Visit note: handling-cell builder, machine shops and foundries

The customer sells standard cells from a catalogue and wants an industrial robot arm of its own to put in them: floor-mounted, six axes, 50 kg payload. It expects 300 a year. It's a middle-priced product. Cost counts, but a stopped cell costs the user more.

What it must do:
- Carry 50 kg with the load's centre up to 200 mm ahead of the tool face and 100 mm off its axis, in any pose, over two shifts.
- Reach at least 1.9 m from the column's axis to the wrist centre.
- Serve stations all round the column, with no dead sector.
- Turn at 130°/s or more on the three main axes and 220°/s or more on the three wrist axes.
- Weigh no more than 650 kg, for the users' cranes.

What it must fit:
- The existing pedestal, 800 mm wide and 900 mm deep. The foot and the fixed connectors stay within it. It has eight M20 anchors on a 580 mm circle, at 30° and 60° in each quadrant, and two 12 mm dowels on the crosswise axis, 305 mm from the centre.
- Tools to ISO 9409-1-100-6-M8.
- The customer's separate control cabinet, on 400 V three-phase.
- Two 8 mm air lines must be carried up the arm at least to the elbow. The integrator takes them on to the tool.

Surroundings: coolant mist, grit and chips. The arm needs IP54 and the wrist IP67.

Safety: ISO 10218-1 applies. The main axes need mechanical stops that hold a run-in at full speed with full load.

Service: most crash damage lands on the wrist, so users want to change it in the cell without disturbing the drives. After a night or a weekend switched off, the arm must still know its position.

The designer's answer:

**What the load asks of each axis**

I start at the tool. 50 kg weighs 491 N. Its centre can lie 200 mm ahead of the flange and 100 mm off axis. If the flange stands 200 mm from the wrist centre, the lever is √(400² + 100²) = 412 mm, which gives 202 N m. The tilting wrist's own 14 kg adds about 14 N m, so J4 and J5 must each hold about 216 N m. J6 sees 491 × 0.1 = 49 N m.

For reach I choose 220 mm from J1 to J2, 870 mm of lower arm, 205 mm of elbow offset and 1,025 mm of forearm. Stretched out, that is 220 + 870 + √(1,025² + 205²) = 2,135 mm to the wrist centre.

With the forearm nearly level, the load pulls on J3 at up to 1.46 m, or 715 N m. The forearm, wrist and elbow bring the total to about 1,170 N m. At full stretch J2 carries that moment, the 174 kg of elbow, forearm, wrist and load at 0.87 m, and the lower arm: 1,170 + 9.81 × (174 × 0.87 + 119 × 0.35) ≈ 3,060 N m. That number governs the machine.

**One arm on one side, and motors behind the elbow**

A parallel linkage would let the J3 motor sit low, but it adds a second link and joints and limits how far the arm folds back. I choose a plain serial arm with the J3 drive at the elbow. A fork-shaped lower arm would need a second bearing at each joint. Cycloidal reducers already contain a pair of angular-contact bearings that carry the joint, so the lower arm can stand on one side of shoulder and elbow. The elbow housing brings the forearm back into the plane of J1.

The wrist motors could sit at the wrist. Together they weigh 18.4 kg, and a metre out they would add 180 N m to J3 and to J2, which can least afford it. They would also put cables into the wettest, most often hit part. I put all three behind the elbow. J4 turns the whole forearm. J5 is driven through a tube along it and J6 through a shaft inside that tube.

The J6 shaft is 17 mm thick on a span of 688 mm. It first whirls at (π/0.688)² × 5,170 × 0.017/4 = 458 rad/s, or about 4,400 rpm. At 355°/s it turns at 59.2 × 45 = 2,660 rpm, so it needs no steady bearing.

**Drives**

J1 takes a 4.5 kW motor through a 20:70 spur pair and a hollow 35:1 reducer. Since the motor rides on the turret, that makes (35 − 1) × 3.5 = 119:1 in all. The hollow centre lets the harness rise on the axis. J1 carries no gravity load. With about 600 kg m² at full stretch, half of it the payload at 2.5 m, its 4,900 N m peak reaches 175°/s in 0.37 s.

J2 uses the same motor directly on a 141:1 reducer. The drive is rated at 3,100 N m and the reducer at 3,136, against the 3,060 needed. At 150°/s the motor runs at 3,525 of its 3,600 rpm, so a higher ratio would cost speed. J3 has 3 kW through 125:1, rated at 1,400 N m. J4, J5 and J6 are rated at 300, 280 and 130 N m, which covers 216, 216 and 49.

All motors have spring brakes. J2's brake holds 44 × 141 = 6,200 N m, twice its gravity load.

**Stops that allow a full turn**

A fixed J1 post with its buffer, met by a dog 44 mm wide, would block (44 + 48)/228 rad, or 23° of the circle. The brief allows no dead sector, so the post stands on a lever that the dog swings aside through 61°. At 180° either way, 4.8 mm remain between dog and buffer, about 1.2°.

At full speed J1 carries ½ × 600 × 3.05² = 2.8 kJ. No rubber of this size takes that, so one cheap piece of ductile steel is meant to bend: the dog on J1, and a 42 mm pin in the lower arm on J2. Both are S355 and should stay elastic under the drive's peak torque. For the dog that is 4,900/0.227 = 21.6 kN on a 71 mm lever, about 200 MPa. The pin, with gravity, gets 9,060/0.188 = 48 kN on 50 mm, about 330 MPa. S355 this thick yields at 335, so the pin only just stays elastic, and this sum too must be redone once the links are weighed. A struck piece is replaced. J3 has two smaller pins.

**Castings**

At 300 a year, hollow housings with bearing seats suit sand casting and milling. Weldments would need stress relief and many more hours each. The base is grey iron. The turret, lower arm and wrist body are ductile iron, because they take the shocks. The elbow housing, forearm tube and tilting housing are A356 aluminium, because their weight loads J2 and J3.

The forearm tube is 120 mm across with 8 mm walls. At the start of that slim part it carries about 0.6 kN m, which over 73,900 mm³ is 8 MPa, against a fatigue strength of about 50. Stiffness and sound casting set the wall, not strength. Casting asks for draft, 3 mm of machining stock and core holes. The lower arm has two of 60 mm, closed by rubber-covered caps.

Shafts and couplings are turned from 42CrMo4. Spur gears are 16MnCr5, hobbed, hardened and ground. The connector plate, bottom cover and gaskets are cut from sheet. Motors, reducers, mitre gears, bearings and seals are bought.

**Cables, air and memory**

Six power leads, six encoder leads and two 8 mm hoses come in through a sloping plate at the rear and rise through a 72 mm sleeve in J1. Between the clamps at the plate and in the turret the bundle lies loose for more than 1.1 m, so half a turn twists it by less than 165° a metre. From the turret, the leads for J3 to J6 and the hoses follow the lower arm in a conduit to the elbow. No lead enters the forearm.

A lithium cell behind the connector plate keeps the encoders' turn counts. It's changed from outside with control power on, and a capacitor bridges five minutes if that is forgotten.

**Building it and taking the wrist off**

The order is base, stop lever, J1 reducer, turret, J2 with its motor, the J1 motor, lower arm, elbow, J4 reducer, forearm with its long shafts, wrist, then the motor plate with three motors. The harness comes last, and then the bottom cover, with the robot on trestles.

The wrist is built on a bench. Two short stubs in it slide into splined couplings that stay in the forearm, so it comes off on sixteen M6 screws. Lip seals keep its grease in, and a 114 × 2.5 mm O-ring in its rear face keeps water out of the joint. Each axis is set to zero again by a pin through two reamed holes.

**Check against the brief**

One change called for below is not yet in the model: a J3 stop that is sized for a run-in.

- Payload: J3 to J6 met on calculated torque. J2 must hold 3,060 of its 3,100 N m at full stretch. The 1% left is less than my error on the link masses and takes no account of the harness, so before release the links and harness have to be weighed and the sum redone. Past 3,100, the lower arm must get lighter or J2's motor and reducer bigger. It is also to be tested. This is the weakest spot. Life and motor heat over two shifts aren't shown: they need a working cycle, which the customer has yet to give.
- Reach: met, 2,135 mm.
- All-round work: met, ±180°, with 1.2° left before the stops.
- Speed: met, at least 150°/s on the main axes and 250°/s on the wrist.
- Mass: the nominal figure is 535 kg, but my sum of the links is nearer 580 kg. Both are under 650 kg; to be weighed.
- Pedestal: met. The foot is about 690 mm wide, and foot with connectors is about 780 mm deep, without the mating hoods. Anchors and dowels match.
- Tool face: met, six M8 on 100 mm with a 63 mm recess and a 125 mm rim.
- Supply: met, 400 V motors fed from the separate cabinet.
- Air: met as far as the elbow.
- IP54 and IP67: covers, motor seats and reducers have gaskets, O-rings or lip seals; to be tested. Bare faces can't be trusted to keep water out at IP67, so the forearm's joint at the wrist has an O-ring inside its screws. The rear flange joint only seats metal to metal, but needs only IP54. The turning gaps of the J5 and J6 reducers have only their main bearings to seal them; unless the maker vouches for IP67, each needs a lip seal.
- Stops: missed on J3. J1's and J2's are sized by energy, J3's pins are not; all three are to be tested with a real run-in. Whether the base and the bearings of J1 and J2 bear the blow, 100 to 120 kN, must be calculated first. With about 150 kg m², 107 of it the payload at 1.46 m, J3 brings ½ × 150 × 3.05² = 0.7 kJ onto one pin, 25 mm thick and only 24 mm free. Before release it has to be worked out how thick and how long a ductile pin must be to take that by bending, in the 42 mm between the elbow's side and the pin's seat, and what force the elbow's aluminium lug and J3's bearings can bear. On J1 and J2 the price is a bent part after each run-in.
- ISO 10218-1: stops and brakes are there, but J3's stop is not yet sized and the safety circuit sits in the customer's cabinet; to be assessed on the complete robot.
- Wrist change and position memory: met by design. The motors stay in place; the J5 and J6 reducers go with the wrist. Time for the change is to be tested. A 64-hour weekend at 0.36 mA takes 23 mAh; the cell is still to be chosen.
- Cost: not costed. Six reducers and six servos will dominate it. That sum is due before release.

design.py (build123d, millimetres) builds the pieces and their assembly, and ends with product, the parts list, where each made piece names the folder of its shop programs. Its other words: bodies: what moves as one, the first standing still; joins: how the copies of a body hold; joints: a tree, each at 0 in the pose drawn; couples: gears, screws, belts and cables; followers: pushed along until they touch; cables: drawn only; order: each copy with the way it comes from, and how far; show: about six seconds of the product at work; stands: false if it is held, hung or bolted down; mounted: what a wall, door or bench holds; pushed: stays until it is moved on; yearly: how many are made in a year; spec: the ratings, loads, sizes and flows of such a product; drives: what moves each axis; tools: tool points with their payload. Part 1 of 5:

FILE: design.py
"""Six-axis industrial arm, 50 kg payload: cast links, cycloidal reducers, and a wrist driven from the elbow through two concentric shafts."""

import math
from functools import cache
from typing import NamedTuple

from build123d import *


# ---------------------------------------------------------------- frames and records
def up(z, x=0, y=0):
    return Plane((x, y, z), (1, 0, 0), (0, 0, 1)).location


def down(z, x=0, y=0):
    return Plane((x, y, z), (1, 0, 0), (0, 0, -1)).location


def near(y, x=0, z=0):
    return Plane((x, y, z), (1, 0, 0), (0, -1, 0)).location


def far(y, x=0, z=0):
    return Plane((x, y, z), (1, 0, 0), (0, 1, 0)).location


def front(x, y=0, z=0):
    return Plane((x, y, z), (0, 1, 0), (1, 0, 0)).location


def rear(x, y=0, z=0):
    return Plane((x, y, z), (0, 1, 0), (-1, 0, 0)).location


def spin(angle):
    return Rot(0, 0, angle)


def polar(radius, *angles):
    return tuple((radius * math.cos(math.radians(a)), radius * math.sin(math.radians(a))) for a in angles)


def circle(count, radius, start=0):
    return polar(radius, *(start + 360 * k / count for k in range(count)))


def groups(radius, start, count, pitch):
    """Three groups of holes, 120 degrees apart."""
    return polar(radius, *(start + 120 * g + pitch * (k - (count - 1) / 2) for g in range(3) for k in range(count)))


def corners(width, height, radius, x=0, y=0):
    """The four corner circles of a rounded rectangle."""
    return tuple((x + i * (width / 2 - radius), y + j * (height / 2 - radius), radius) for i, j in ((1, -1), (1, 1), (-1, 1), (-1, -1)))


# ISO metric screws: pitch, clearance hole, head and hexagon key of ISO 4762, counterbore
PITCH = {3: 0.5, 4: 0.7, 5: 0.8, 6: 1, 8: 1.25, 10: 1.5, 12: 1.75, 14: 2, 16: 2}
CLEAR = {3: 3.4, 4: 4.5, 5: 5.5, 6: 6.6, 8: 9, 10: 11, 12: 13.5, 14: 15.5, 16: 17.5}
HEAD = {3: 5.5, 4: 7, 5: 8.5, 6: 10, 8: 13, 10: 16, 12: 18, 14: 21, 16: 24}
KEY = {3: 2.5, 4: 3, 5: 4, 6: 5, 8: 6, 10: 8, 12: 10, 14: 12, 16: 14}
SINK = {3: 6.5, 4: 8, 5: 9.5, 6: 11, 8: 14.5, 10: 17.5, 12: 20, 14: 22.5, 16: 26}


class Bolts(NamedTuple):
    """Screws or dowels across a joint face, whose z points to their heads. grip: how much of their length lies above that face."""

    face: Location
    points: tuple
    size: int
    length: float
    grip: float

    @property
    def thread(self):
        return math.ceil(self.length - self.grip + 2 * PITCH[self.size])

    @property
    def drilled(self):
        return math.ceil(self.thread + 2 * PITCH[self.size])

    def within(self, frame):
        return self._replace(face=frame.inverse() * self.face)

    def places(self, z=0):
        return [self.face * Pos(x, y, z) for x, y in self.points]

    def heads(self, *frames):
        return [frame * place for frame in frames for place in self.places(self.grip)]

    def single(self, k):
        """One of them alone, as seen from the first."""
        (x, y), (u, v) = self.points[0], self.points[k]
        return self._replace(face=self.face * Pos(x, y), points=((u - x, v - y),))


class Turned(NamedTuple):
    """Outer and inner contour as (radius, z), both rising, and grooves as (floor diameter, from, to)."""

    outside: tuple
    inside: tuple
    grooves: tuple = ()


class Rim(NamedTuple):
    """A round edge about a face's origin that the mill breaks: of a boss, or of a mouth; all round, or between two angles."""

    face: Location
    radius: float
    mouth: bool = False
    between: tuple = (0, 360)


def stepped(z, *steps):
    """A contour from z through steps of (diameter, up to z)."""
    starts = (z, *(to for _, to in steps))
    return tuple(p for (d, to), start in zip(steps, starts) for p in ((d / 2, start), (d / 2, to)))


def contour(outside, inside=None, grooves=(), edge=0.5):
    """A turned section with its outer corners and bore mouths chamfered."""
    inside = inside or ((0, outside[0][1]), (0, outside[-1][1]))
    loop, sides = [Vector(p) for p in (*outside, *inside[::-1])], ([], [])
    for k, p in enumerate(loop):
        a, b = loop[k - 1] - p, loop[(k + 1) % len(loop)] - p
        size = min(edge, 0.4 * a.length, 0.4 * b.length)
        sharp = p.X > 0 and b.normalized().cross(a.normalized()).Z > 0.99
        sides[k >= len(outside)].extend((q.X, q.Y) for q in ((p + a.normalized() * size, p + b.normalized() * size) if sharp else (p,)))
    return Turned(tuple(sides[0]), tuple(sides[1][::-1]), grooves)


class Gear(NamedTuple):
    module: float
    teeth: int
    start: float
    end: float
    bore: float
    key: tuple = ()  # width, and depth in the hub

    @property
    def tip(self):
        return self.module * (self.teeth + 2)


class Plug(NamedTuple):
    """An angled servo plug, and the threaded socket that it goes over."""

    socket: float
    pitch: float
    socket_high: float
    d: float
    high: float
    long: float


M23, M40 = Plug(23, 1, 12, 27, 25, 96), Plug(40, 1.5, 16, 46, 38, 120)


class Motor(NamedTuple):
    """An AC servo: flange face on z = 0, shaft toward +z, sockets toward +x."""

    name: str
    kilograms: float
    side: float
    length: float
    flange: float
    pilot: float
    bolt_circle: float
    bolt: int
    shaft: float
    reach: float
    key: tuple
    end_thread: int
    plugs: tuple = (M23, M23)  # power, encoder

    @property
    def bearing(self):
        return self.shaft + 5, 2 * self.shaft + 10, round(0.11 * self.side)

    @property
    def oil_seal(self):
        return self.shaft + 5, self.shaft + 17, 7

    @property
    def o_ring(self):
        return round(self.pilot) + 4

    def bolts(self, face, length):
        return Bolts(face, circle(4, self.bolt_circle / 2, 45), self.bolt, length, self.flange)


class Reducer(NamedTuple):
    """A two-stage cycloidal reducer: output face on z = 0, body toward -z. levels: its back, and where rear flange, discs and output flange begin."""

    name: str
    kilograms: float
    ratio: float
    case: tuple
    seat: float
    spigot: float
    radius: float
    bore: float
    levels: tuple
    pins: int
    seal: float  # bore of the carrier's O-ring, which lies inside every screw hole that leads out
    bearing: tuple = ()  # the two ball bearings of an input that no motor carries

    @property
    def o_ring(self):
        return self.spigot + 4

    @property
    def race(self):
        return self.radius - round(0.06 * self.radius + 2)

    @property
    def crank_circle(self):
        return round((self.race + self.bore / 2) / 2 + 2)

    @property
    def span(self):
        return self.race - self.bore / 2

    @property
    def throw(self):
        return round(self.radius / 80, 1)

    @property
    def race_width(self):
        return round(0.75 * (self.levels[2] - self.levels[1]))


# ---------------------------------------------------------------- axes
J2_AHEAD, J2_HEIGHT = 220, 555
ARM_LENGTH, ELBOW_OFFSET, FOREARM_LENGTH, FLANGE_REACH = 870, 205, 1025, 200
ARM_LEAN, FOREARM_RISE = 30.5, 19

FLOOR = Location()
SHOULDER = Pos(J2_AHEAD, 0, J2_HEIGHT)
ARM = SHOULDER * Rot(0, -90 - ARM_LEAN, 0)
ELBOW = Pos((ARM * Pos(ARM_LENGTH, 0, 0)).position) * Rot(0, -FOREARM_RISE, 0)
J4_AXIS = Pos(0, 0, ELBOW_OFFSET)
FORE = ELBOW * J4_AXIS
WRIST = FORE * Pos(FOREARM_LENGTH, 0, 0)

STOCK, DRAFT, LEAD, FIT = 3, 1.2, 0.8, 0.04  # machining stock, pattern draft, lead-in of seats, play of spigots in their H7 seats
EDGE = 0.5  # the break of cut edges that a hand meets; where one runs out on a curved cast skin, it is dressed by hand before painting
BACKLASH = 0.04  # of a mesh, in modules; each gear takes half
LARGE_FIT = 0.12  # play of turned spigots from 100 across
PRESS = 0.015  # interference of bearing rings that are pressed in, k5 and N7
DIAMOND_PRESS = 0.02  # interference of a diamond pin's shank, p6 in a reamed hole
DIAMOND_PLAY, DIAMOND_LAND, DIAMOND_WAIST = 0.06, 0.2, 0.8  # head of a diamond pin: so much under its hole; width of its lands, and across its relief, in diameters
SHIM, SHIM_D = 1, {12: 15, 30: 36, 50: 61.9}  # picked from 0.5 to 1.5, in steps of 0.02, to set a mesh or the play of bearings; outside diameter by bore
HUB_PROUD = 0.6  # of a gear beyond the end of its shaft, so that the end washer clamps it on any shim
CORD, CORD_GROOVE = 2.5, (3.3, 2)  # O-rings, and width and depth of their grooves
SEAL_SHEET, SEAL_THICK = 1, 0.8  # gaskets of covers, and sealing washers: as cut, and as squeezed
SEAL_PRESS, LIP_PRESS = 0.3, 0.6  # on the diameter: a rubber-cased seal in its seat, and its lip on the shaft

# ---------------------------------------------------------------- motors and reducers
LARGE = Motor("AC servo motor 4.5 kW 400 V, 28 N m at 1500 rpm, 71 N m peak, 3600 rpm at most, 24 V brake of 44 N m, 17-bit absolute encoder, thermal protector, oil seal", 22, 180, 290, 18, 114.3, 200, 12, 35, 55, (10, 3.3), 8, (M40, M23))
MEDIUM = Motor("AC servo motor 3 kW 400 V, 14.3 N m at 2000 rpm, 43 N m peak, 4000 rpm at most, 24 V brake of 19.6 N m, 17-bit absolute encoder, thermal protector, oil seal", 12.6, 130, 245, 12, 110, 145, 8, 22, 45, (6, 2.8), 6)
LONG = Motor("AC servo motor 1.5 kW 400 V, 4.9 N m at 3000 rpm, 14.7 N m peak, 4500 rpm at most, 24 V brake of 7.8 N m, 17-bit absolute encoder, thermal protector, oil seal", 6.6, 100, 238, 10, 80, 115, 8, 19, 55, (6, 2.8), 6)
SHORT = LONG._replace(name="AC servo motor 1 kW 400 V, 3.2 N m at 3000 rpm, 9.6 N m peak, 4500 rpm at most, 24 V brake of 7.8 N m, 17-bit absolute encoder, thermal protector, oil seal", kilograms=5.2, length=185, reach=35)
PILOT_DEPTH = 4  # of a motor's seat, as far as the shaft's shoulder stands out
OIL_SEAL_AT, FRONT_BEARING_AT = 3, -6  # where the seal in a motor's nose and the bearing behind it begin
MOTOR_BODY = ((0.62, 1), (0.625, 3), (0.84, 1), (0.845, 3), (1, 1))  # stator, brake and encoder cases with their seams: share of the length, inset
STATOR_AT, BRAKE_AT, ENCODER_AT, REAR_BEARING_AT = (0.22, 0.54), (0.72, 0.82), (0.86, 0.95), 0.63  # shares of the length
SOCKET_GAP, SOCKET_AT = 19, 0.93  # between the two sockets, and their place as a share of the motor's length

J1_GEARING = Reducer("hollow cycloidal reducer, size 200C, 35:1, 1960 N m", 56, 35, stepped(-106, (316 - FIT, -66), (378, -16), (310, -10)), -66, 316, 145, 108, (-104, -88, -70, -36), 52, 222, (105, 130, 13))
J2_GEARING = Reducer("cycloidal reducer, size 320E, 141:1, 3136 N m", 44, 141, stepped(-128, (276 - FIT, -90), (325, -69), (282, -27)), -90, 276, 122, 50, (-124, -106, -86, -44), 40, 130)
J3_GEARING = Reducer("cycloidal reducer, size 160N, 125:1, 1600 N m", 22, 125, stepped(-104, (200 - FIT, -65), (244, -47), (204, -24)), -65, 200, 84, 35, (-102, -88, -72, -36), 40, 68)
J4_GEARING = Reducer("hollow cycloidal reducer, size 50C, 32.5:1, 490 N m", 14.6, 32.5, stepped(-101, (196 - FIT, -83), (240, -70), (198, -40), (204, -10)), -83, 196, 90, 60, (-99, -86, -70, -42), 40, 114, (60, 78, 10))
J5_GEARING = Reducer("cycloidal reducer, size 42N, 65:1, 412 N m", 5.6, 65, stepped(-56, (156, -42), (184, -32), (146 - FIT, -6)), -32, 146, 61, 16, (-51, -42, -32, -16), 32, 104, (15, 28, 7))
J6_GEARING = Reducer("cycloidal reducer, size 20E, 45:1, 167 N m", 3.6, 45, stepped(-48, (110 - FIT, -34), (144, -1)), -34, 110, 51, 16, (-46, -39, -31, -17), 30, 58, (15, 28, 7))

# ---------------------------------------------------------------- base
BASE_HIGH, FOOT_R, FOOT_FLAT, FOOT_THICK, NECK_R = 250, 344, 333, 28, 198
FLARE = ((305, 30), (264, 42), (233, 68), (215, 106), (205, 160), (202, 218))
FLARE_INSIDE = ((272, 10), (251, 32), (222, 61), (203, 103), (192, 160))
WEB_UNDER, WEB_TOP, SLEEVE_SEAT, SLEEVE_BOSS = 178, 192, 195, 110  # the floor of the J1 grease room
J1_BORE_DEEP, SLEEVE_BORE = 42, 84
J1_SEAT = J1_GEARING.spigot + 0.2  # it centres no mesh, for the J1 motor rides on the turret: the case drops in, and its dowel and screws hold it
BOX_HALF, BOX_BACK, BOX_SLOPE, BOX_ROOF, BOX_EDGE, BOX_ROOM = 106, -410, 12, ((-430, 172), (-150, 216)), 16, (12, 146)
BOX_BLEND, PANEL_HIGH = 14, 92
PANEL = Plane((BOX_BACK + PANEL_HIGH * math.tan(math.radians(BOX_SLOPE)), 0, PANEL_HIGH), (0, -1, 0), (-math.cos(math.radians(BOX_SLOPE)), 0, math.sin(math.radians(BOX_SLOPE)))).location
PANEL_OUTLINE, PANEL_WINDOW, PANEL_THICK = corners(200, 150, 9), corners(166, 112, 12), 6
GASKET_SHEET, GASKET_THICK = 2, 1.6  # as cut, and as squeezed
LEDGE_R, LEDGE_UNDER, LEDGE_TOP = 236, 11, 26  # inside the foot; the bottom cover shuts the room of the leads, clear of the floor
BOTTOM_R, BOTTOM_THICK, BOTTOM_AT = 264, 2, down(LEDGE_UNDER)
BOTTOM_SEAT = 2 * BOTTOM_R + 8
BOTTOM_SCREWS = Bolts(BOTTOM_AT, circle(24, 252, 7.5), 5, 12, GASKET_THICK + BOTTOM_THICK)
ANCHORS, ANCHOR_D, ANCHOR_SPOT, ANCHOR_SEAT = polar(290, 30, 60, 120, 150, 210, 240, 300, 330), 22, 42, 27  # for M20
FLOOR_DOWELS = Bolts(down(0), polar(305, 90, 270), 12, 30, 14)
BASE_EYES, EYE_SPOT = Bolts(up(ANCHOR_SEAT), circle(4, 300, 45), 16, 27, 0), 38  # for the eyebolts that lift the robot, which come out once it stands
FOOT_RIM, NECK_RIM = Rim(down(0), FLARE_INSIDE[0][0] + 1, mouth=True), Rim(up(BASE_HIGH), NECK_R)
J1_CASE = Bolts(up(BASE_HIGH), circle(16, 172, 11.25), 12, 45, 23)
J1_CASE_DOWEL = Bolts(J1_CASE.face, polar(172, 90), 10, 24, 10)
PANEL_SCREWS = Bolts(PANEL, tuple((side * x, side * y) for side in (1, -1) for x, y in ((92, -66), (92, -22), (92, 22), (92, 66), (30, 66), (-30, 66))), 5, 16, PANEL_THICK + GASKET_THICK)
PANEL_SEAT, PANEL_FACE = PANEL * Pos(0, 0, GASKET_THICK), PANEL * Pos(0, 0, GASKET_THICK + PANEL_THICK)
INLETS, INLET_CUT, INLET_HOLES = ((5, 0), (-63, 0)), (36, 86), ((16, 51.5), (-16, 51.5), (-16, -51.5), (16, -51.5))  # size 16B bulkhead housings, with room for the levers of their hoods: power, signals
INLET_FLANGE, INLET_THICK = corners(INLET_CUT[0] + 7, INLET_CUT[1] + 27, 4), 5  # each stands on the flat gasket that comes with it
INLET_SCREWS = Bolts(PANEL_FACE, tuple((x + u, y + v) for x, y in INLETS for u, v in INLET_HOLES), 4, 10, SEAL_THICK + INLET_THICK)
AIR_INLETS, AIR_THREAD = ((47, 47), (69, 47)), (14, 1)
EARTH_SCREW = Bolts(PANEL_FACE, ((60, -48),), 6, 16, 0)
EARTH_AT, EARTH_WASHER, EARTH_LUG, EARTH_NUT = EARTH_SCREW.places(-PANEL_THICK)[0] * down(0), (11, 6.4, 0.7), (12, 6.4, 0.8), (10, 5.2)
LUG_REACH, LUG_BARREL = 13, (6, 4, 12)
BASE_EARTH, EARTH_BOSS = Bolts(PANEL * up(-60, 62, -42), ((0, 0),), 6, 12, EARTH_WASHER[2] + EARTH_LUG[2]), ((0, 0, 12), (40, 0, 12))  # the casting's own earth, reached through the window
EARTHS = (EARTH_AT, BASE_EARTH.face)
BOARD_AT, BOARD_SIZE, BOARD_HOLES, SPACER_HIGH, STANDOFF_HIGH = (56, -2), (36, 68, 1.6), ((14, 30), (-14, 30), (-14, -30), (14, -30)), 20, 12
BOARD_HOLE_D, HOLDER_HOLES, BOARD_PLUG = 3.2, ((0, 8.5), (0, -8.5)), (-13, 0)
BOARD_FACE = PANEL * Pos(*BOARD_AT, -SPACER_HIGH - BOARD_SIZE[2])  # its cell looks out through the hatch, and its plug sits on its back
BATTERY_ROOM, BATTERY_WALL = corners(39, 71, 5.5), 2  # the sealed case that parts the board from the 400 V contacts
BATTERY_AT, BATTERY_DEEP = PANEL * down(0, *BOARD_AT), SPACER_HIGH + BOARD_SIZE[2] + STANDOFF_HIGH
BOARD_POSTS = [BATTERY_AT * Pos(x, y) for x, y in BOARD_HOLES]
BATTERY_SCREWS = Bolts(up(BATTERY_DEEP), BOARD_HOLES, 3, 8, BATTERY_WALL + SEAL_THICK)
BATTERY_GROMMET = (8, 5, BATTERY_WALL)  # hole, bore, wall
STANDOFF_TAPS = Bolts(PANEL_FACE, tuple((BOARD_AT[0] + x, BOARD_AT[1] + y) for x, y in BOARD_HOLES), 3, 3, 0)
HATCH, LID, LID_THICK = corners(32, 48, 4), corners(46, 74, 5), 3  # the cell is changed from outside, with the control power on
HATCH_AT = PANEL_FACE * Pos(BOARD_AT)
LID_SCREWS = Bolts(HATCH_AT, ((0, 31), (0, -31)), 4, 8, SEAL_THICK + LID_THICK)
BRACKET_X, BRACKET_BACK, BRACKET_THICK, BRACKET_HOLE, BRACKET_EAR = -29, 100, 3, 72, 46  # holds the harness behind the plate
BRACKET_AT, BRACKET = PANEL_SEAT * down(-BRACKET_BACK, BRACKET_X), ((0, 0, 44), (0, BRACKET_EAR, 9), (0, 0, 44), (0, -BRACKET_EAR, 9))
BRACKET_SCREWS = Bolts(BRACKET_AT, ((0, BRACKET_EAR), (0, -BRACKET_EAR)), 6, 10, BRACKET_THICK)
PILLAR_TAPS = Bolts(PANEL_FACE, tuple((BRACKET_X, y) for _, y in BRACKET_SCREWS.points), BRACKET_SCREWS.size, 6, 0)
INSERT_LIP, INSERT_HIGH, INSERT_GRIP, HOSE_D = 3, 20, 1, 8  # split rubber inserts, which their holes squeeze onto every lead
SLEEVE_INSIDE, SLEEVE_D, SLEEVE_HIGH, SLEEVE_TIP = 72, 80, 177, (75.5, 6)  # its tip leads the lip seal on, as DIN 3760 asks, once the turret's pilot has entered
CABLE_SLEEVE = contour((*stepped(WEB_UNDER - SLEEVE_SEAT, (SLEEVE_BORE + 0.09, 0), (90, 5), (SLEEVE_D, SLEEVE_HIGH - SLEEVE_TIP[1])), (SLEEVE_TIP[0] / 2, SLEEVE_HIGH)), stepped(WEB_UNDER - SLEEVE_SEAT, (SLEEVE_INSIDE, SLEEVE_HIGH)), edge=1)
SLEEVE_BUSH = Turned(contour(stepped(-12, (SLEEVE_INSIDE + 0.1, 0), (75, 8))).outside, ((34, -12), (33, -8), (33, 3), (34, 6), (36, 8)))  # keeps the leads off the sleeve's foot
LEADS = {  # diameter, place in the sleeve and place in the conduit, of the power lead and of the encoder lead
    "J1": ((15, (-8.5, 22), None), (7, (-21, 17), None)),
    "J2": ((15, (8.5, 22), None), (7, (21, 17), None)),
    "J3": ((13, (-13, 6), (-5, 14)), (7, (-15, -6), (-17, 7))),
    "J4": ((10, (16, 6), (8, 15)), (7, (27, 1), (16, 9))),
    "J5": ((10, (-20, -16), (-7, 1)), (7, (-26, 3), (-18, -4))),
    "J6": ((10, (-1, -21), (17, -1)), (7, (5, 1), (-1, -7))),
}
HOSES = ((HOSE_D, (-12, -24), (8, -7)), (HOSE_D, (24, -9), (3, 5)))  # tool air, likewise
BUNDLE = (*(lead for pair in LEADS.values() for lead in pair), *HOSES)
SLEEVE_LEADS, CONDUIT_LEADS = ([(lead[0], lead[k]) for lead in BUNDLE if lead[k]] for k in (1, 2))

# The stops of J1 and J2 stay elastic under the drive's peak torque with gravity. A blow at full speed bends one piece of ductile steel, which takes the energy
# and limits the force on all else: the dog on J1 (2.8 kJ at about 100 kN), the shoulder's pin on J2 (1.7 kJ at about 120 kN). A bent one is changed.
POST_D, BUFFER_LONG = 25, 24  # each stop is a steel post, with a buffer sleeve stretched over it
MAIN_POST_D, BUFFER, MAIN_BUFFER = 35, (24, 42), (34, 48)  # the posts of J1 and J2; bore and outside of the sleeves
PIN_DEEP, PIN_PULLER, PIN_PRESS = 32, Bolts(FLOOR, ((0, 0),), 10, 12, 0), 0.03  # the posts of J2 and J3 are pressed in, and drawn by their thread after a crash
STOP_PIN = contour(stepped(-BUFFER_LONG - PIN_DEEP, (POST_D + PIN_PRESS, 0)), edge=1)
J2_PIN_D, J2_PIN_FREE, J2_PIN_DEEP, J2_PIN_PRESS, J2_PIN_PULLER = 42, 60, 65, 0.07, Bolts(FLOOR, ((0, 0),), 16, 20, 0)  # tight in any milled seat; it goes in with about 70 kN
J2_PIN = contour(stepped(-J2_PIN_FREE - J2_PIN_DEEP, (J2_PIN_D + J2_PIN_PRESS, -BUFFER_LONG), (MAIN_POST_D, 0)), edge=1)

# The trailing stop: the turret's dog swings it aside, so that J1 passes 180 degrees either way
LEVER_LONG, LEVER_HUB, LEVER_R, LEVER_THICK, LEVER_HIGH, LEVER_SWING = 100, 42, 24, 32, 78, 61
LEVER_AT, LEVER_POST = up(162, -314) * spin(LEVER_SWING / 2), up(LEVER_HIGH, LEVER_LONG)
LEVER_OUTLINE = ((0, 0, LEVER_HUB), (LEVER_LONG, 0, LEVER_R))
LEVER_POCKET = ((0, 0, LEVER_HUB + 0.6), *((*polar(LEVER_LONG, k * LEVER_SWING / 4)[0], LEVER_R + (2 if k % 4 else 0.6)) for k in range(-4, 1)))
POCKET_BACKING = corners(44, 120, 8, -194)  # keeps the wall where the pocket cuts into the neck
PIVOT_BOSS, PIVOT_BOSS_D, PIVOT_THROUGH = PANEL * far(57, 0, -66), 72, 30  # under the roof, clear of the cable bracket's way in
PIVOT, PIVOT_D, PIVOT_LONG, PIVOT_HEAD, PIVOT_NECK = Bolts(LEVER_AT, ((0, 0),), 16, 22, 0), 20, 20, (30, 14), (13, 4.4)

# Each axis is set to zero by a pin through two reamed holes, one on each of its links
ZERO_HOLE, WRIST_ZERO_HOLE, ZERO_DEEP = 8, 5, 12
J1_ZERO = (-216, 0)  # through the turret's tail, into the floor of the lever's pocket

# ---------------------------------------------------------------- turret
TURRET_UNDER, DISC_TOP, DISC_R = BASE_HIGH - J1_GEARING.seat, 391, 192
RING_R, RING_FRONT, RING_BACK, RING_GROOVE = 180, -45, 42, (112, 160, 16)
WALL_FRONT, WALL_BACK, WALL_THICK = -42, 38, 13
WALL = ((-180, 372, 6), (150, 372, 6), (225, 555, 168), (90, 470, 243), (-232, 455, -76))
WALL_ROOM = ((-122, 412, 18), (80, 412, 18), (80, 680, 18), (90, 470, 228))
WINDOW, FAR_WINDOW = ((-52, 400, 10), (52, 400, 10), (-5, 439, 59)), ((-118, 400, 10), (52, 400, 10), (0, 442, 62), (-88, 465, 40))
NOSE, NOSE_FRONT = ((110, 318, 6), (224, 318, 6), (288, 384, 6), (110, 384, 6)), -84
NOSE_FLOOR = 338  # above it the disc's groove runs on through the nose's room, whose core it carries at both ends
NOSE_ROOM = ((158, NOSE_FLOOR + 8, 8), (218, NOSE_FLOOR + 8, 8), (228, 356, 8), (158, 356, 8))
TAIL_LUG, ZERO_PAD = corners(56, 21, 5, -206, 336), corners(76, 50, 5, J2_AHEAD + 4, 734)
TAIL_TOP, TURRET_EYE = 347, Bolts(up(708, 105), ((0, 0),), 16, 27, 0)  # for an eyebolt
J1_GEAR_ROOM, J1_PILOT, DISC_GROOVE = (220, 366), 226, (148, 176)
J1_GEAR_BORED = 360  # the room is bored round the gear up to this height
GLAND_HOLE, GLAND_WALL, GLAND_UNDER, GLAND_ROOM = 76, 12, 378, 88  # the gland over the sleeve turns with the turret, grips all leads and shuts the base
J1_PILOT_HIGH, J1_RING_AT = 7, 3.7  # the carrier's O-ring lies round its pilot
J1_GEAR = Gear(3, 70, 0, 24, J1_GEARING.bore)
J1_PINION = Gear(3, 20, 42, 66, LARGE.shaft, LARGE.key)
J1_MOTOR_ANGLE, J1_PAD_TOP, J1_PAD, J1_GEAR_SEAT, PINION_ROOM = 80, 398, 186, 331, (76, 323)
J1_MOTOR_XY = polar(J1_GEAR.module * (J1_GEAR.teeth + J1_PINION.teeth) / 2, J1_MOTOR_ANGLE)[0]
J1_PAD_FACE = up(J1_PAD_TOP, *J1_MOTOR_XY)
J1_AT = up(TURRET_UNDER)
J1_OUT = Bolts(J1_AT, polar(125, *range(-138, -41, 16), 44, 116, 132, 148), 16, 75, 50)
J1_DOWEL = Bolts(J1_AT, polar(125, 180), 10, 24, 10)
J1_GEAR_SCREWS = Bolts(up(0), circle(6, 68), 8, 25, 15)
J1_MOTOR_SCREWS = LARGE.bolts(J1_PAD_FACE, 35)
J1_SEAL, J1_SEAL_SEAT, J1_SEAL_FACE, J1_SEAL_BOSS = (SLEEVE_D, 100, 10), 370, 359, 120
DOG_FRONT, DOG_LEG, DOG_FOOT = 236, (24, 44, 95), (48, 96, 14)  # thickness, width and height of its leg and of its foot
DOG = tuple((side * y, z, r) for side in (1, -1) for y, z, r in ((DOG_LEG[1] / 2 - 2, 2 - DOG_LEG[2], 2), (DOG_LEG[1] / 2 + 6, -DOG_FOOT[2] - 6, -6), (DOG_FOOT[1] / 2 - 2, 2 - DOG_FOOT[2], 2), (DOG_FOOT[1] / 2, 0, 0))[::side])
DOG_SCREWS, DOG_BOLT = (Bolts(down(0), ((x, 37), (x, -37)), 12, 35, DOG_FOOT[2]) for x in (200, 224))  # either side of the leg, so that they have a lever against the blow
DOG_DOWEL, DOG_PAD, DOG_PAD_HALF = Bolts(down(0), ((222, 0),), 16, 30, 16), corners(56, 42, 5, 212, 334), 52
DOG_THREADS = Bolts(down(TURRET_UNDER), DOG_SCREWS.points + DOG_BOLT.points, DOG_SCREWS.size, 25, 0)
J2_FACE, J2_MOTOR_FACE = near(RING_FRONT, J2_AHEAD, J2_HEIGHT), far(RING_BACK, J2_AHEAD, J2_HEIGHT)
J2_OUTPUT, J2_BORE_DEEP, J2_SPOT = RING_FRONT + J2_GEARING.seat, 40, 328
J2_CASE = Bolts(J2_FACE, circle(16, 152, 11.25), 12, 45, 21)
J2_CASE_DOWEL = Bolts(J2_FACE, polar(152, 90), 10, 24, 10)
J2_MOTOR_SCREWS = LARGE.bolts(J2_MOTOR_FACE, 40)
J2_SEAL, J2_SEAL_DEEP, J2_INPUT_HOLE = (55, 72, 8), 20, 58  # the input gear passes through the seal, and comes out with its motor
J2_INPUT_SCREW = Bolts(up(LARGE.reach), ((0, 0),), LARGE.end_thread, 35, 20)
NOSE_LAND, BAR_SUNK, BAR_THICK = near(NOSE_FRONT, J2_AHEAD, J2_HEIGHT), 18, 34
BAR_FACE = NOSE_LAND * up(-BAR_SUNK)
BAR = ((-33, -183, 7), (30, -40, 150), (119, -157.5, 3), (109.5, -135, 3), (20, -30, -134), (-36, -168, 4))
BAR_SEAT = corners(150, 50, 6, 35, -165)  # a step in the nose: its back wall and its ledge take the blow, and the screws only hold the bar in
BAR_TIP, BAR_TIP_LONG = up(22, 117, -145) * spin(23), 24  # the tip is thinner, and leaves the pin room to bend
BAR_SCREWS = Bolts(BAR_FACE, ((-18, -176), (14, -176)), 10, 40, 23)
J2_ZERO, ZERO_HOLE_HIGH = (10, 219), 18  # behind and above the axis, with the lower arm upright
ZERO_SEAT = J2_HEIGHT + J2_ZERO[1] - ZERO_HOLE_HIGH
ZERO_BLOCK, ZERO_BLOCK_AT = (42, 22, 25), up(ZERO_SEAT, J2_AHEAD - J2_ZERO[0], -25)
ZERO_SCREWS = Bolts(ZERO_BLOCK_AT, ((-13, 0), (13, 0)), 5, 30, 19)
ZERO_DOWELS = Bolts(ZERO_BLOCK_AT, ((-6, -6), (6, 6)), 4, 12, 5)
J2_STOP_R, J2_STOP_ANGLE = 188, -2.7
DISC_RIM, J2_MOTOR_RIM = Rim(down(TURRET_UNDER), DISC_R, between=(30, 340)), Rim(J2_MOTOR_FACE, RING_GROOVE[0])  # the first ends either side of the nose
J2_RIM = Rim(J2_FACE * up(STOCK), J2_SPOT / 2, mouth=True, between=(-55, 185))  # from the nose to the back stop
BACK_STOP, BACK_STOP_LONG = tuple((*polar(radius, angle)[0], r) for radius, angle, r in ((173, 193.2, 5), (200, 193, 5), (178, 212, 11))), 50  # a lug, long in the way of the blow

# ---------------------------------------------------------------- lower arm
ARM_PARTING, ARM_WALL = -192, 10
ARM_ROWS = (  # along the arm: half its depth, middle, outer face, inner face, edge radius
    (0, 155, 0, -215, -110, 9), (35, 151, 0, -215, -110, 10), (75, 141, 0, -216, -112, 13), (125, 127, 1, -220, -117, 19), (190, 111, 2, -227, -125, 27),
    (280, 97, 4, -239, -134, 32), (390, 87, 6, -251, -144, 33), (490, 83, 6, -259, -151, 33), (600, 83, 5, -263, -158, 30), (690, 88, 3, -265, -168, 23),
    (770, 96, 1, -265, -178, 13), (830, 101, 0, -265, -180, 10), (ARM_LENGTH, 102, 0, -265, -180, 9),
)  # fmt: skip
J3_FACE, J3_MOTOR_Y = -135, -62
J3_OUTPUT = J3_FACE + J3_GEARING.seat


class Hub(NamedTuple):
    """One end of the lower arm: the carrier's face, the web on it, and the recess with the black disc round its boss."""

    face: Location
    pilot: float
    back: float
    web: float
    recess: float
    rim: float
    disc: float
    thick: float
    boss: float


J2_HUB = Hub(near(J2_OUTPUT), 2 * J2_GEARING.radius, 25, 28, 264, 88, 252, 22, 100)
J3_HUB = Hub(near(J3_OUTPUT, ARM_LENGTH), 2 * J3_GEARING.radius, 30, 22, 166, 66, 158, 15, 50)
J2_INNER, J2_OUTER = Bolts(J2_HUB.face, groups(81, 60, 2, 21), 16, 60, 34), Bolts(J2_HUB.face, groups(109, 60, 6, 13), 10, 60, 40)
J3_INNER, J3_OUTER = Bolts(J3_HUB.face, groups(46, 0, 2, 26), 10, 45, 27), Bolts(J3_HUB.face, groups(66, 0, 4, 15), 8, 45, 29)
J2_JACKS = Bolts(J2_HUB.face * Pos(0, 0, J2_HUB.web), circle(3, 88), 14, 25, 8)  # threads that jack the arm off its carrier, shut by painted screws
J3_JACKS = Bolts(J3_HUB.face * Pos(0, 0, J3_HUB.web), circle(3, 50, 60), 10, 20, 5)
J2_DOWEL, J3_DOWEL = Bolts(J2_HUB.face, polar(107, 15), 10, 24, 10), Bolts(J3_HUB.face, polar(68, 42), 8, 20, 8)
J2_DISC, J3_DISC = (contour(stepped(0, (h.disc, h.thick)), stepped(0, (h.boss + 0.1, h.thick)), edge=LEAD) for h in (J2_HUB, J3_HUB))
CLAMP_HIGH, CLAMP_BORE, CLAMP_D, CLAMP_WIDE, CLAMP_FOOT, CONDUIT_D = 50, 55, 78, 28, 46, 54
ARM_CLAMPS, CLAMP_BOSS = Bolts(near(-274), ((305, 6), (700, 14)), 8, 20, 7), 54
CAP_SCREWS = Bolts(up(CLAMP_HIGH), ((0, 41), (0, -41)), 5, 20, 10)
J2_POST, J3_POSTS = far(-68) * Pos(*polar(J2_STOP_R, J2_STOP_ANGLE)[0]), [far(-140, ARM_LENGTH) * Pos(x, y) for x, y in polar(145, 160.5, 199.5)]
J2_PIN_SEAT, POST_SEATS = J2_POST * up(-J2_PIN_FREE), [top * up(-BUFFER_LONG) for top in J3_POSTS]
ARM_ZERO = far(J2_PIN_SEAT.position.Y, J2_ZERO[1], J2_ZERO[0])
J2_PIN_BOSS, POST_BOSS, POST_BOSS_HIGH = 84, 46, 18
J3_ZERO_R, J3_ZERO_ANGLE, EAR_R = 115, 30, 11  # an ear on the arm's hub; in line with a hole in the elbow when the forearm is square to the arm
EAR, EAR_OUT, EAR_IN = ((0, 0, EAR_R), (-30, 24, 5), (-30, -24, 5)), 3, 8  # either side of the parting
EAR_AT = near(ARM_PARTING - EAR_OUT, ARM_LENGTH) * spin(J3_ZERO_ANGLE - 90) * Pos(J3_ZERO_R, 0)
CORE_HOLES, CORE_HOLE_D, CAP_BOSS = (far(-134, 330, 5), far(-153, 610, 5)), 60, 80
ARM_ENDS = ((J2_HUB, ARM_ROWS[0], (75, 285)), (J3_HUB, ARM_ROWS[-1], (0, 360)))  # and the angles between which their faces are flat
SEAT_RIMS = [Rim(far(row[4], row[0]), hub.pilot / 2, True, level) for hub, row, level in ARM_ENDS]
RECESS_RIMS = [Rim(near(row[3], row[0]), hub.recess / 2, True, level) for hub, row, level in ARM_ENDS]
ARM_INNER_RIMS = [*SEAT_RIMS, *(Rim(seat, POST_BOSS / 2) for seat in POST_SEATS)]
ARM_OUTER_RIMS = [*RECESS_RIMS, *(Rim(place, CLAMP_BOSS / 2) for place in ARM_CLAMPS.places())]

# ---------------------------------------------------------------- elbow
SIDE_Y, SIDE_THICK, BARREL_R = -122, 14, 128
SIDE = ((0, 0, 132), (118, 55, 84), (191, 287, 9), (136, 249, 42), (90, 261, 6), (33, 252, -50))
KEEL, KEEL_BACK, KEEL_ROOM = ((-95, -80), (100, 60)), 88, ((118, 14, 15), (128, 55, 42), (154, 100, 14), (116, 100, 14))  # width of the rib under the gearbox, by height
KEEL_FLOOR, BARREL_BLEND = 44, 12  # the floor of the keel's room and the fillet at the barrel's root carry the forearm's side load into the barrel
KEEL_RECESS, KEEL_SUNK = ((-104, -72, 4), (28, 92, 4), (-104, 140, 4)), 16
STOP_LUG = (152, 19, 71, -158)  # outer radius, from and to which angle, face
PLATE_FACE, J4_FACE, DRUM_R, DRUM_ROOM = 78, 205, 120, 100
DRUM_BACK = 19  # the wall under the motor plate: its threads stay out of the grease room
HUMP, HUMP_HALF, HUMP_TOP = ((86, 290, 5), (194, 290, 5), (194, 322, 5), (152, 392, 8), (86, 395, 5)), 65, 400
J3_AT, J3_MOTOR_FACE, J3_BORE_DEEP, J3_MOTOR_BOSS, J3_MOTOR_SPOT = near(J3_FACE), far(J3_MOTOR_Y), 41, 164, 174
J3_CASE = Bolts(J3_AT, circle(12, 113, 15), 10, 35, 18)
J3_CASE_DOWEL, ELBOW_ZERO = Bolts(J3_AT, polar(113, 210), 8, 20, 8), J3_AT * Pos(polar(J3_ZERO_R, J3_ZERO_ANGLE)[0])
J3_MOTOR_SCREWS = MEDIUM.bolts(J3_MOTOR_FACE, 30)
J3_SEAL, J3_SEAL_DEEP, J3_INPUT_HOLE = (40, 52, 7), 17, 44
J3_INPUT_SCREW = Bolts(up(MEDIUM.reach), ((0, 0),), MEDIUM.end_thread, 25, 10)
J4_OUTPUT = J4_FACE - J4_GEARING.seat
J4_CASE = Bolts(front(J4_FACE, 0, ELBOW_OFFSET), circle(16, 110, 11.25), 8, 30, 13)
DRUM_RIM = Rim(J4_CASE.face, DRUM_R, between=(-235, 55))  # it ends either side of the pad for the conduit
J4_CASE_DOWEL = Bolts(J4_CASE.face, polar(110, 0), 6, 20, 8)
J4_GEAR, J4_PINION = Gear(2, 83, 0, 18, J4_GEARING.bore), Gear(2, 32, 66, 86, LONG.shaft, LONG.key)
J5_GEAR, J5_PINION = Gear(2, 30, 3, 17, 30, (4, 1.8)), Gear(2, 24, 44, 60, LONG.shaft, LONG.key)
J6_GEAR, J6_PINION = Gear(2, 30, 0, 15, 12, (4, 1.8)), Gear(2, 24, 24, 41, LONG.shaft, LONG.key)
J4_CENTRES, J5_CENTRES, J4_GEAR_SEAT = J4_GEAR.teeth + J4_PINION.teeth, J5_GEAR.teeth + J5_PINION.teeth, 142
J4_GEAR_SCREWS = Bolts(up(0), circle(6, 38), 5, 20, 12)
PLATE_THICK, PLATE_AT = 21, rear(PLATE_FACE, 0, ELBOW_OFFSET) * spin(180)  # it seats metal to metal, and is so thick that the motors' threads stay blind
PLATE = ((82, -42, 24), (82, 42, 24), (76, 78, -12), (48, 168, 16), (-48, 168, 16), (-76, 78, -12), (-82, 42, 24), (-82, -42, 24))
PLATE_WINDOW = ((68, -26, 15.5), (68, 26, 15.5), (54, 58, -16.5), (22, 140, 15.5), (-22, 140, 15.5), (-54, 58, -16.5), (-68, 26, 15.5), (-68, -26, 15.5))
PLATE_RING = tuple((x, y, r + 6) for x, y, r in PLATE_WINDOW)  # the middle of the O-ring, which lies in the plate, inside its screws
PLATE_RECESS = (24, 3)  # room for the J6 gear's end washer
MOTOR_SEATS = ((0, J4_CENTRES), (-J5_CENTRES, 0), (J5_CENTRES, 0))  # J4, J5, J6
PINION_HOLES = tuple(g.tip + 4 for g in (J4_PINION, J5_PINION, J6_PINION))
PLATE_SCREWS = Bolts(PLATE_AT, ((-76, -56), (-28, -56), (28, -56), (76, -56), (76, 56), (55, 92), (55, 138), (0, 173), (-55, 138), (-55, 92), (-76, 56)), 6, 20, 10)
PLATE_DOWELS = Bolts(PLATE_AT, ((0, -56), (28, 173)), 6, 20, 8)
WRIST_MOTOR_SCREWS = Bolts(PLATE_AT * up(PLATE_THICK), tuple((x + u, y + v) for x, y in MOTOR_SEATS for u, v in circle(4, LONG.bolt_circle / 2, 45)), LONG.bolt, 20, LONG.flange)
CLAMP_PAD_Z, CLAMP_PAD, CLAMP_PAD_Y = 354, corners(60, 66, 5, 180, 349), (-88, 36)
ELBOW_CLAMP = Bolts(front(J4_FACE, 0, CLAMP_PAD_Z), ((-60, -6),), 8, 20, 7)
TURRET_CLAMP = Bolts(up(388), ((-25, -78),), 8, 20, 7)
ROOF_BOSS_D, ROOF_BOSS_DEEP = 22, 26  # under that clamp: keeps its thread out of the J1 grease room
GUIDE_AT, GUIDE_THICK, GUIDE_EYE, GUIDE_R, GUIDE_WIDE, GUIDE_FOOT = near(32, J4_FACE + CLAMP_HIGH, CLAMP_PAD_Z), 4, 56, 38, 50, 48
GUIDE_CLAMP_AT = GUIDE_AT * down(GUIDE_THICK) * spin(65)  # turned so that the leads come from the conduit untwisted
GUIDE_SCREWS = Bolts(front(J4_FACE, 0, CLAMP_PAD_Z), ((-3, 13), (-3, -13)), 6, 16, GUIDE_THICK)

# ---------------------------------------------------------------- forearm
ROOT_D, ADAPTER_LONG, ROOT_FLANGE, ROOT_PILOT, J4_PILOT = 178, 57, 14, 110, 100
TUBE_START, TUBE_END, END_D, END_FLANGE, END_PILOT = J4_OUTPUT + ADAPTER_LONG, 848, 152, 16, 104
TUBE_LONG = TUBE_END - TUBE_START
TUBE_SKIN, TUBE_WALL = ((70, 19), (68, 55), (63.5, 125), (60.5, 215), (60, 340), (60, 450), (61, 482)), 8
TUBE_BOSS, TUBE_BOSS_D = Bolts(far(72, 0, 222), ((0, 0),), 8, 9, 0), 26  # a fixing point on top, for a tool's leads
ADAPTER_SEAL, ADAPTER_SEAL_SEAT = (35, 52, 7), 20
ADAPTER = contour(stepped(-5, (J4_PILOT - LARGE_FIT, 0), (ROOT_D, ADAPTER_LONG), (ROOT_PILOT - LARGE_FIT, ADAPTER_LONG + 6)), stepped(-5, (40, ADAPTER_SEAL_SEAT), (52, 29), (96, ADAPTER_LONG + 6)), edge=LEAD)
J4_OUT = Bolts(up(0), circle(16, 79, 11.25), 8, 90, ADAPTER_LONG + ROOT_FLANGE)
J4_DOWEL, ROOT_DOWEL = Bolts(up(0), polar(68, 90), 6, 20, 8), Bolts(up(ADAPTER_LONG), polar(79, 90), 6, 20, 8)
TAB, TAB_AT = (14, 24, 36), Plane((0, -85, 9), (0, 0, 1), (0, -1, 0)).location
TAB_SLOT = corners(40, TAB[1] + FIT, 5, -7)  # keys the tab to the adapter
TAB_ZERO = TAB_AT * front(TAB[0] / 2, 7.5, 23)  # through the tab, into a lug of the reducer's case
TAB_SCREW = Bolts(TAB_AT, ((0, 0),), 5, 40, 30)
COLLAR = TUBE_END - FOREARM_LENGTH
COLLAR_RING = 114  # bore of the O-ring in the wrist's rear face, inside the screws
COLLAR_SCREWS, COLLAR_DOWEL = Bolts(rear(COLLAR), circle(16, 68.5, 11.25), 6, 30, END_FLANGE), Bolts(rear(COLLAR), polar(68.5, 90), 5, 16, 7)

# Ball bearings, sealed on both sides: bore, outside, width
BEARINGS = {"6000": (10, 26, 8), "6001": (12, 28, 8), "6007": (35, 62, 14), "6206": (30, 62, 16), "6801": (12, 21, 5), "6802": (15, 24, 5), "6806": (30, 42, 7), "6812": (60, 78, 10), "6901": (12, 24, 6)}

# The drive shafts and the wrist's gears are measured from the point where their axes cross
# Each gear is pushed on by hand, H6 on j5, over a tight key. An end washer clamps those of 12; the tube's mitre lies between two shims that are picked as a pair.
SHAFT_SEAT, TUBE_SEAT, TUBE_D, TUBE_BORE, SHAFT_D, SHAFT_SHOULDER = 12, 30, 35, 19, 17, 15
SMALL_MITRE, LARGE_MITRE = (1.5, 22, 7, 12.2, 22, 20), (2, 28, 8, 26, 41, 40)  # module, teeth, face width, front, back, hub
INPUT_MITRE = (*LARGE_MITRE[:3], 25, 35, 30)
SMALL_SHOULDER, LARGE_SHOULDER, INPUT_SHOULDER = (mitre_[4] + SHIM for mitre_ in (SMALL_MITRE, LARGE_MITRE, INPUT_MITRE))
SHAFT_TIP, MITRE_CLIP_AT = SMALL_MITRE[3] + HUB_PROUD, LARGE_MITRE[3] - SHIM
J5_REAR, J6_REAR = 905, 927  # where the rear bearings end
J5_GEAR_END, J6_GEAR_END = J5_REAR + SHIM + J5_GEAR.end, J6_REAR + SHIM + J6_GEAR.end
END_WASHERS = {8: (48, 6), 6: (28, 5), 5: (16, 3.5)}  # by their screw: diameter, thickness
HUB_SCREW = Bolts(FLOOR, ((0, 0),), 5, 16, END_WASHERS[5][1] + HUB_PROUD)
CLIP = {10: (9.6, 1, 3.3, 1.8), 30: (28.6, 1.5, 5, 3.5), 35: (33, 1.5, 5.6, 3.9)}  # DIN 471: groove, thickness, lug, width
BORE_CLIP = (62, 65, 2)  # DIN 472
SHAFT_RING, BORE_RING = (14.4, 17.4, 1), (22, 25, 1.2)  # snap rings without lugs, as fitted: inside, outside, thickness
BACKING_RING = (50, SHIM_D[50], 3)  # DIN 988: the full shoulder for the front bearing, which the mitre gear could not pass if it were bored
FLOAT = 1  # of the rear bearings in their seats, as the forearm warms
KEY_WIDE, KEY_SUNK, SHORT_KEY, LONG_KEY = 4, 2.5, 8, 12  # DIN 6885 B, which bears on its whole length; the tube takes this section too, to keep its wall
STUB_KEY, J5_KEY, J6_KEY, CROSS_KEYS, INPUT_KEY = 36, J5_REAR + 9, J6_REAR + 10, (17.5, 81), 30.5


def clip_groove(d, z, way, sizes=None):
    """The groove of a circlip that lies against a face at z, toward way; the clip bears on its far flank."""
    floor, thick = sizes or CLIP[d][:2]
    return (floor, *sorted((z - way * 0.1, z + way * thick)))


# The wrist comes off on its sixteen collar screws: its two stubs slide out of greased, splined couplings, which stay on the long shafts in the forearm
J5_STUB_END, J6_STUB_END, J6_START, J5_START = 167, 193, 196, 222
J5_SPLINE, J6_SPLINE, SPLINE_PLAY = Gear(1, 32, 0, 18, 30.5), Gear(0.7, 18, 0, 15, 12), 0.02  # from a shaft's end; bore and play a flank of the couplings
J5_NECK, J6_NECK = (29, 29), (10.5, 23)  # behind the teeth, for the hob and the set screw: diameter, and where it ends
J5_NOSE = ((J5_SPLINE.tip / 2, 0), (J5_SPLINE.tip / 2, J5_NECK[1] + 2), (TUBE_D / 2, J5_NECK[1] + 5))  # the cones lead bearings and lip seals on

J6_NOSE = ((J6_SPLINE.tip / 2, 0), (J6_SPLINE.tip / 2, J6_NECK[1] + 1), (SHAFT_SHOULDER / 2, J6_NECK[1] + 3))
SHAFT_SEAL, NOSE_BEARING = (15, 24, 7), 11.5  # in the facing ends of J5's stub and tube, and how far in the bearing behind each begins
STUB_BEARING_AT, WEB_BEARING_AT = 92, 262
STUB_NOSE_AT, TUBE_NOSE_AT = J5_STUB_END - NOSE_BEARING - BEARINGS["6802"][2], J5_START + NOSE_BEARING
WAVE_WASHER, WAVE_HIGH, WAVE_FREE = (20, 23.6, 0.3), 1.5, 2.5  # behind the J6 stub's rear bearing: it draws the stub the way that its mitre pushes, and takes up all end play


def nose(points, end, way):
    """A splined end at that z, whose shaft lies toward way."""
    return tuple((r, end + way * z) for r, z in points)[::way]


def neck(spline, sizes, end, way):
    return (sizes[0], *sorted((end + way * spline.end, end + way * sizes[1])))


def teeth_at(spline, end, way):
    start, stop = sorted((end, end + way * spline.end))
    return spline._replace(start=start, end=stop)


J5_STUB_TEETH, J5_TUBE_TEETH = teeth_at(J5_SPLINE, J5_STUB_END, -1), teeth_at(J5_SPLINE, J5_START, 1)
J6_STUB_TEETH, J6_SHAFT_TEETH = teeth_at(J6_SPLINE, J6_STUB_END, -1), teeth_at(J6_SPLINE, J6_START, 1)
MITRE_BEARING_END, TUBE_NOSE_END, WEB_BEARING_END = SMALL_SHOULDER + BEARINGS["6901"][2], TUBE_NOSE_AT + BEARINGS["6802"][2], WEB_BEARING_AT + BEARINGS["6007"][2]
J6_REAR_AT = J6_REAR - BEARINGS["6801"][2]
J5_STUB = contour(
    (*stepped(21, (TUBE_SEAT, LARGE_SHOULDER + BEARINGS["6206"][2]), (40, STUB_BEARING_AT)), (TUBE_D / 2, STUB_BEARING_AT), *nose(J5_NOSE, J5_STUB_END, -1)),
    stepped(21, (BEARINGS["6901"][1], MITRE_BEARING_END), (TUBE_BORE, STUB_NOSE_AT - WAVE_HIGH), (SHAFT_SEAL[1], J5_STUB_END)),
    (clip_groove(TUBE_SEAT, MITRE_CLIP_AT, -1), neck(J5_SPLINE, J5_NECK, J5_STUB_END, -1)), 0.4,
)  # fmt: skip
J6_STUB = contour(
    (*stepped(SHAFT_TIP, (SHAFT_SEAT, MITRE_BEARING_END), (SHAFT_SHOULDER - 0.5, MITRE_BEARING_END + 3), (SHAFT_D, STUB_NOSE_AT)), (SHAFT_SHOULDER / 2, STUB_NOSE_AT), *nose(J6_NOSE, J6_STUB_END, -1)), None,
    (clip_groove(SHAFT_SHOULDER, J5_STUB_END - NOSE_BEARING, 1, SHAFT_RING[::2]), neck(J6_SPLINE, J6_NECK, J6_STUB_END, -1)), 0.3,
)  # fmt: skip
# Each long shaft is located by its front bearing alone. On their span of 688 the J6 shaft first whirls at 4,400 rpm, and runs at 2,660 at most.
TUBE_TIP = ((TUBE_D / 2, J5_REAR - 13), (16, J5_REAR - 7))  # leads the adapter's lip seal on, as DIN 3760 asks
J5_TUBE = contour(
    (*nose(J5_NOSE, J5_START, 1), *TUBE_TIP, *stepped(J5_REAR - 7, (TUBE_SEAT, J6_REAR))),
    stepped(J5_START, (SHAFT_SEAL[1], TUBE_NOSE_END), (TUBE_BORE, J6_REAR_AT - FLOAT), (BEARINGS["6801"][1], J6_REAR)),
    (neck(J5_SPLINE, J5_NECK, J5_START, 1), clip_groove(TUBE_D, WEB_BEARING_AT, -1), clip_groove(TUBE_D, WEB_BEARING_END, 1), clip_groove(TUBE_SEAT, J5_GEAR_END, 1)), 0.4,
)  # fmt: skip
TUBE_RING_GROOVE = clip_groove(SHAFT_SEAL[1], TUBE_NOSE_AT, -1, BORE_RING[1:])
J6_SHAFT = contour(
    (*nose(J6_NOSE, J6_START, 1), (SHAFT_SHOULDER / 2, TUBE_NOSE_END), *stepped(TUBE_NOSE_END, (SHAFT_D, J6_REAR_AT - 3), (SHAFT_SHOULDER - 0.5, J6_REAR_AT), (SHAFT_SEAT, J6_GEAR_END - HUB_PROUD))), None,
    (neck(J6_SPLINE, J6_NECK, J6_START, 1), clip_groove(SHAFT_SHOULDER, TUBE_NOSE_AT, -1, SHAFT_RING[::2])), 0.3,
)  # fmt: skip
J5_COUPLING, J6_COUPLING = (
    contour(stepped(teeth.start, (d, start + sizes[1])), stepped(teeth.start, (teeth.bore, start + sizes[1])), edge=LEAD) for d, teeth, start, sizes in ((42, J5_STUB_TEETH, J5_START, J5_NECK), (22, J6_STUB_TEETH, J6_START, J6_NECK))
)
J5_SET_SCREW, J6_SET_SCREW = (
    Bolts(front(sizes[0] / 2 + 6, 0, start + (spline.end + sizes[1]) / 2), ((0, 0),), size, 6, 0) for size, spline, start, sizes in ((5, J5_SPLINE, J5_START, J5_NECK), (4, J6_SPLINE, J6_START, J6_NECK))
)

# The web in the forearm that carries the long shafts' front end, along the tube from its root
WEB_SEAT, WEB_HUB, WEB_THICK, WEB_BORE = FOREARM_LENGTH - TUBE_START - WEB_BEARING_END, (78, -5, 22), 10, 56  # its hub: diameter, from and to
WEB_CLIP_GROOVE = (BORE_CLIP[1], WEB_SEAT + BEARINGS["6007"][2] - 0.15, WEB_SEAT + BEARINGS["6007"][2] + BORE_CLIP[2])
WEB_BORES = ((WEB_BORE / 2, WEB_SEAT + WEB_HUB[1] - 2), (WEB_BORE / 2, WEB_SEAT), *stepped(WEB_SEAT, (BORE_CLIP[0], WEB_SEAT + WEB_HUB[2] - 2)), (BORE_CLIP[0] / 2 + 2, WEB_SEAT + WEB_HUB[2] + 2))

# ---------------------------------------------------------------- wrist
COLLAR_R, HEAD_R, HEAD_HALF, HEAD_SPOT, HEAD_ROOM = 79, 58, 40, 126, 31
NECK = ((-140, 57, 57), (-126, 50, 56), (-112, 43, 53), (-95, 42, 49), (-70, 42, 44), (-30, 41, 43))  # along the forearm: half width, half height
NECK_PADS = (-110, 28, 61)  # pads above and below: place, diameter, height
WRIST_SEAT, WRIST_THROAT, J5_PILOT = (BORE_CLIP[0], BACKING_RING[2] - LARGE_SHOULDER), 59.6, 68
MITRE_ROOM, WRIST_CLIP_AT = 24, STUB_BEARING_AT + BEARINGS["6007"][2] + SHIM  # the pilot is bored on past the input mitre
WRIST_SEAL, WRIST_SEAL_AT = (35, 72, 10), 120
CHEEK_R, CHEEK_IN, CHEEK_OUT, NOSE_BACK, NOSE_FACE = 94, 45, 72, 125, 152
WRIST_GEAR, WRIST_GEAR_AT = Gear(2, 26, 2, 14, SHAFT_SEAT, (4, 1.8)), CHEEK_OUT + SHIM
IDLER = Gear(2, 26, 0, 12, 26 - PRESS)
IDLER_X = WRIST_GEAR.module * WRIST_GEAR.teeth
SIDE_SHAFT_X = 2 * IDLER_X
NEAR_CHEEK, FAR_CHEEK = (((0, 0, r), (132, -50, 8), (132, 50, 8)) for r in (CHEEK_R, 78))
CHEEK_FLAT, BRIDGE = 62, ((SIDE_SHAFT_X, 0, 35), (136, -49, 8), (136, 49, 8))
NOSE_SECTION = ((58, -56, 16), (58, 56, 16), (0, 53.5, 20), (-58, 56, 16), (-58, -56, 16), (0, -53.5, 20))
J5_AT, J6_AT = far(-HEAD_HALF), front(NOSE_FACE - J6_GEARING.seat)
J5_CASE = Bolts(near(-CHEEK_OUT), circle(16, 85, 11.25), 6, 25, 10)
J5_CASE_DOWEL, J5_ZERO = Bolts(J5_CASE.face, polar(85, 0), 5, 16, 6), -68  # the zero pin goes through the far cheek into the neck
J5_OUT = Bolts(near(-HEAD_HALF), groups(43, 0, 2, 18), 8, 55, -J5_GEARING.levels[1])
J5_DOWEL, J6_DOWEL = Bolts(up(0), polar(45, 30), 8, 20, 10), Bolts(up(0), polar(40, 105), 6, 16, 7)
COVER_AT = near(J5_GEARING.case[0][1] - HEAD_HALF)
COVER = contour(stepped(-2, (2 * J5_GEARING.radius + 2 - LARGE_FIT, 0), (156, 10)), stepped(-2, (112, 5), (0, 10)), edge=LEAD)
COVER_SCREWS, COVER_RING = Bolts(COVER_AT, circle(8, 71, 22.5), 5, 12, 4.5), 128
SLEEVE_PILOT, SUPPORT, SUPPORT_AT, SUPPORT_SEAL, SUPPORT_SEAL_AT = 38, BEARINGS["6812"], 58, (60, 75, 8), 48
BEARING_SLEEVE = contour(stepped(32, (SLEEVE_PILOT - FIT, HEAD_HALF), (SUPPORT[0] + PRESS, 68), (64, CHEEK_OUT)), stepped(32, (28, 40), (24, 64), (28, CHEEK_OUT)))
SLEEVE_SCREWS = Bolts(up(HEAD_HALF), circle(4, 23.5, 45), 4, 20, 12)
SLEEVE_RING, SLEEVE_GROOVE = (54, 1.5), (2, 1.1)  # the O-ring under the cross sleeve, outside its screws, and its groove in the wrist body
BEARING_SPACER = contour(stepped(0, (SHAFT_SHOULDER, 24)), stepped(0, (SHAFT_SEAT + 0.1, 24)), edge=0.2)  # as long as the sleeve's land: the end washer clamps both inner rings through it
CROSS_SHAFT = contour(stepped(SHAFT_TIP, (SHAFT_SEAT, SMALL_SHOULDER), (SHAFT_SHOULDER, 32), (SHAFT_SEAT, WRIST_GEAR_AT + WRIST_GEAR.end - HUB_PROUD)), edge=0.3)
IDLER_AXLE, IDLER_BEARING_AT = contour(stepped(60, (10.04, CHEEK_OUT), (13, 77), (10, 91)), None, (clip_groove(10, 85, 1),), 0.3), 77  # the gear cover keeps it in
GEAR_COVER, GEAR_COVER_ROOM = ((0, 0, 55), (SIDE_SHAFT_X, 0, 47)), ((0, 0, 40), (SIDE_SHAFT_X, 0, 33))
GEAR_COVER_AT, GEAR_COVER_HIGH, GEAR_COVER_SKIN, GEAR_COVER_EDGE = far(CHEEK_OUT + SEAL_THICK), 23, 4, 1.5
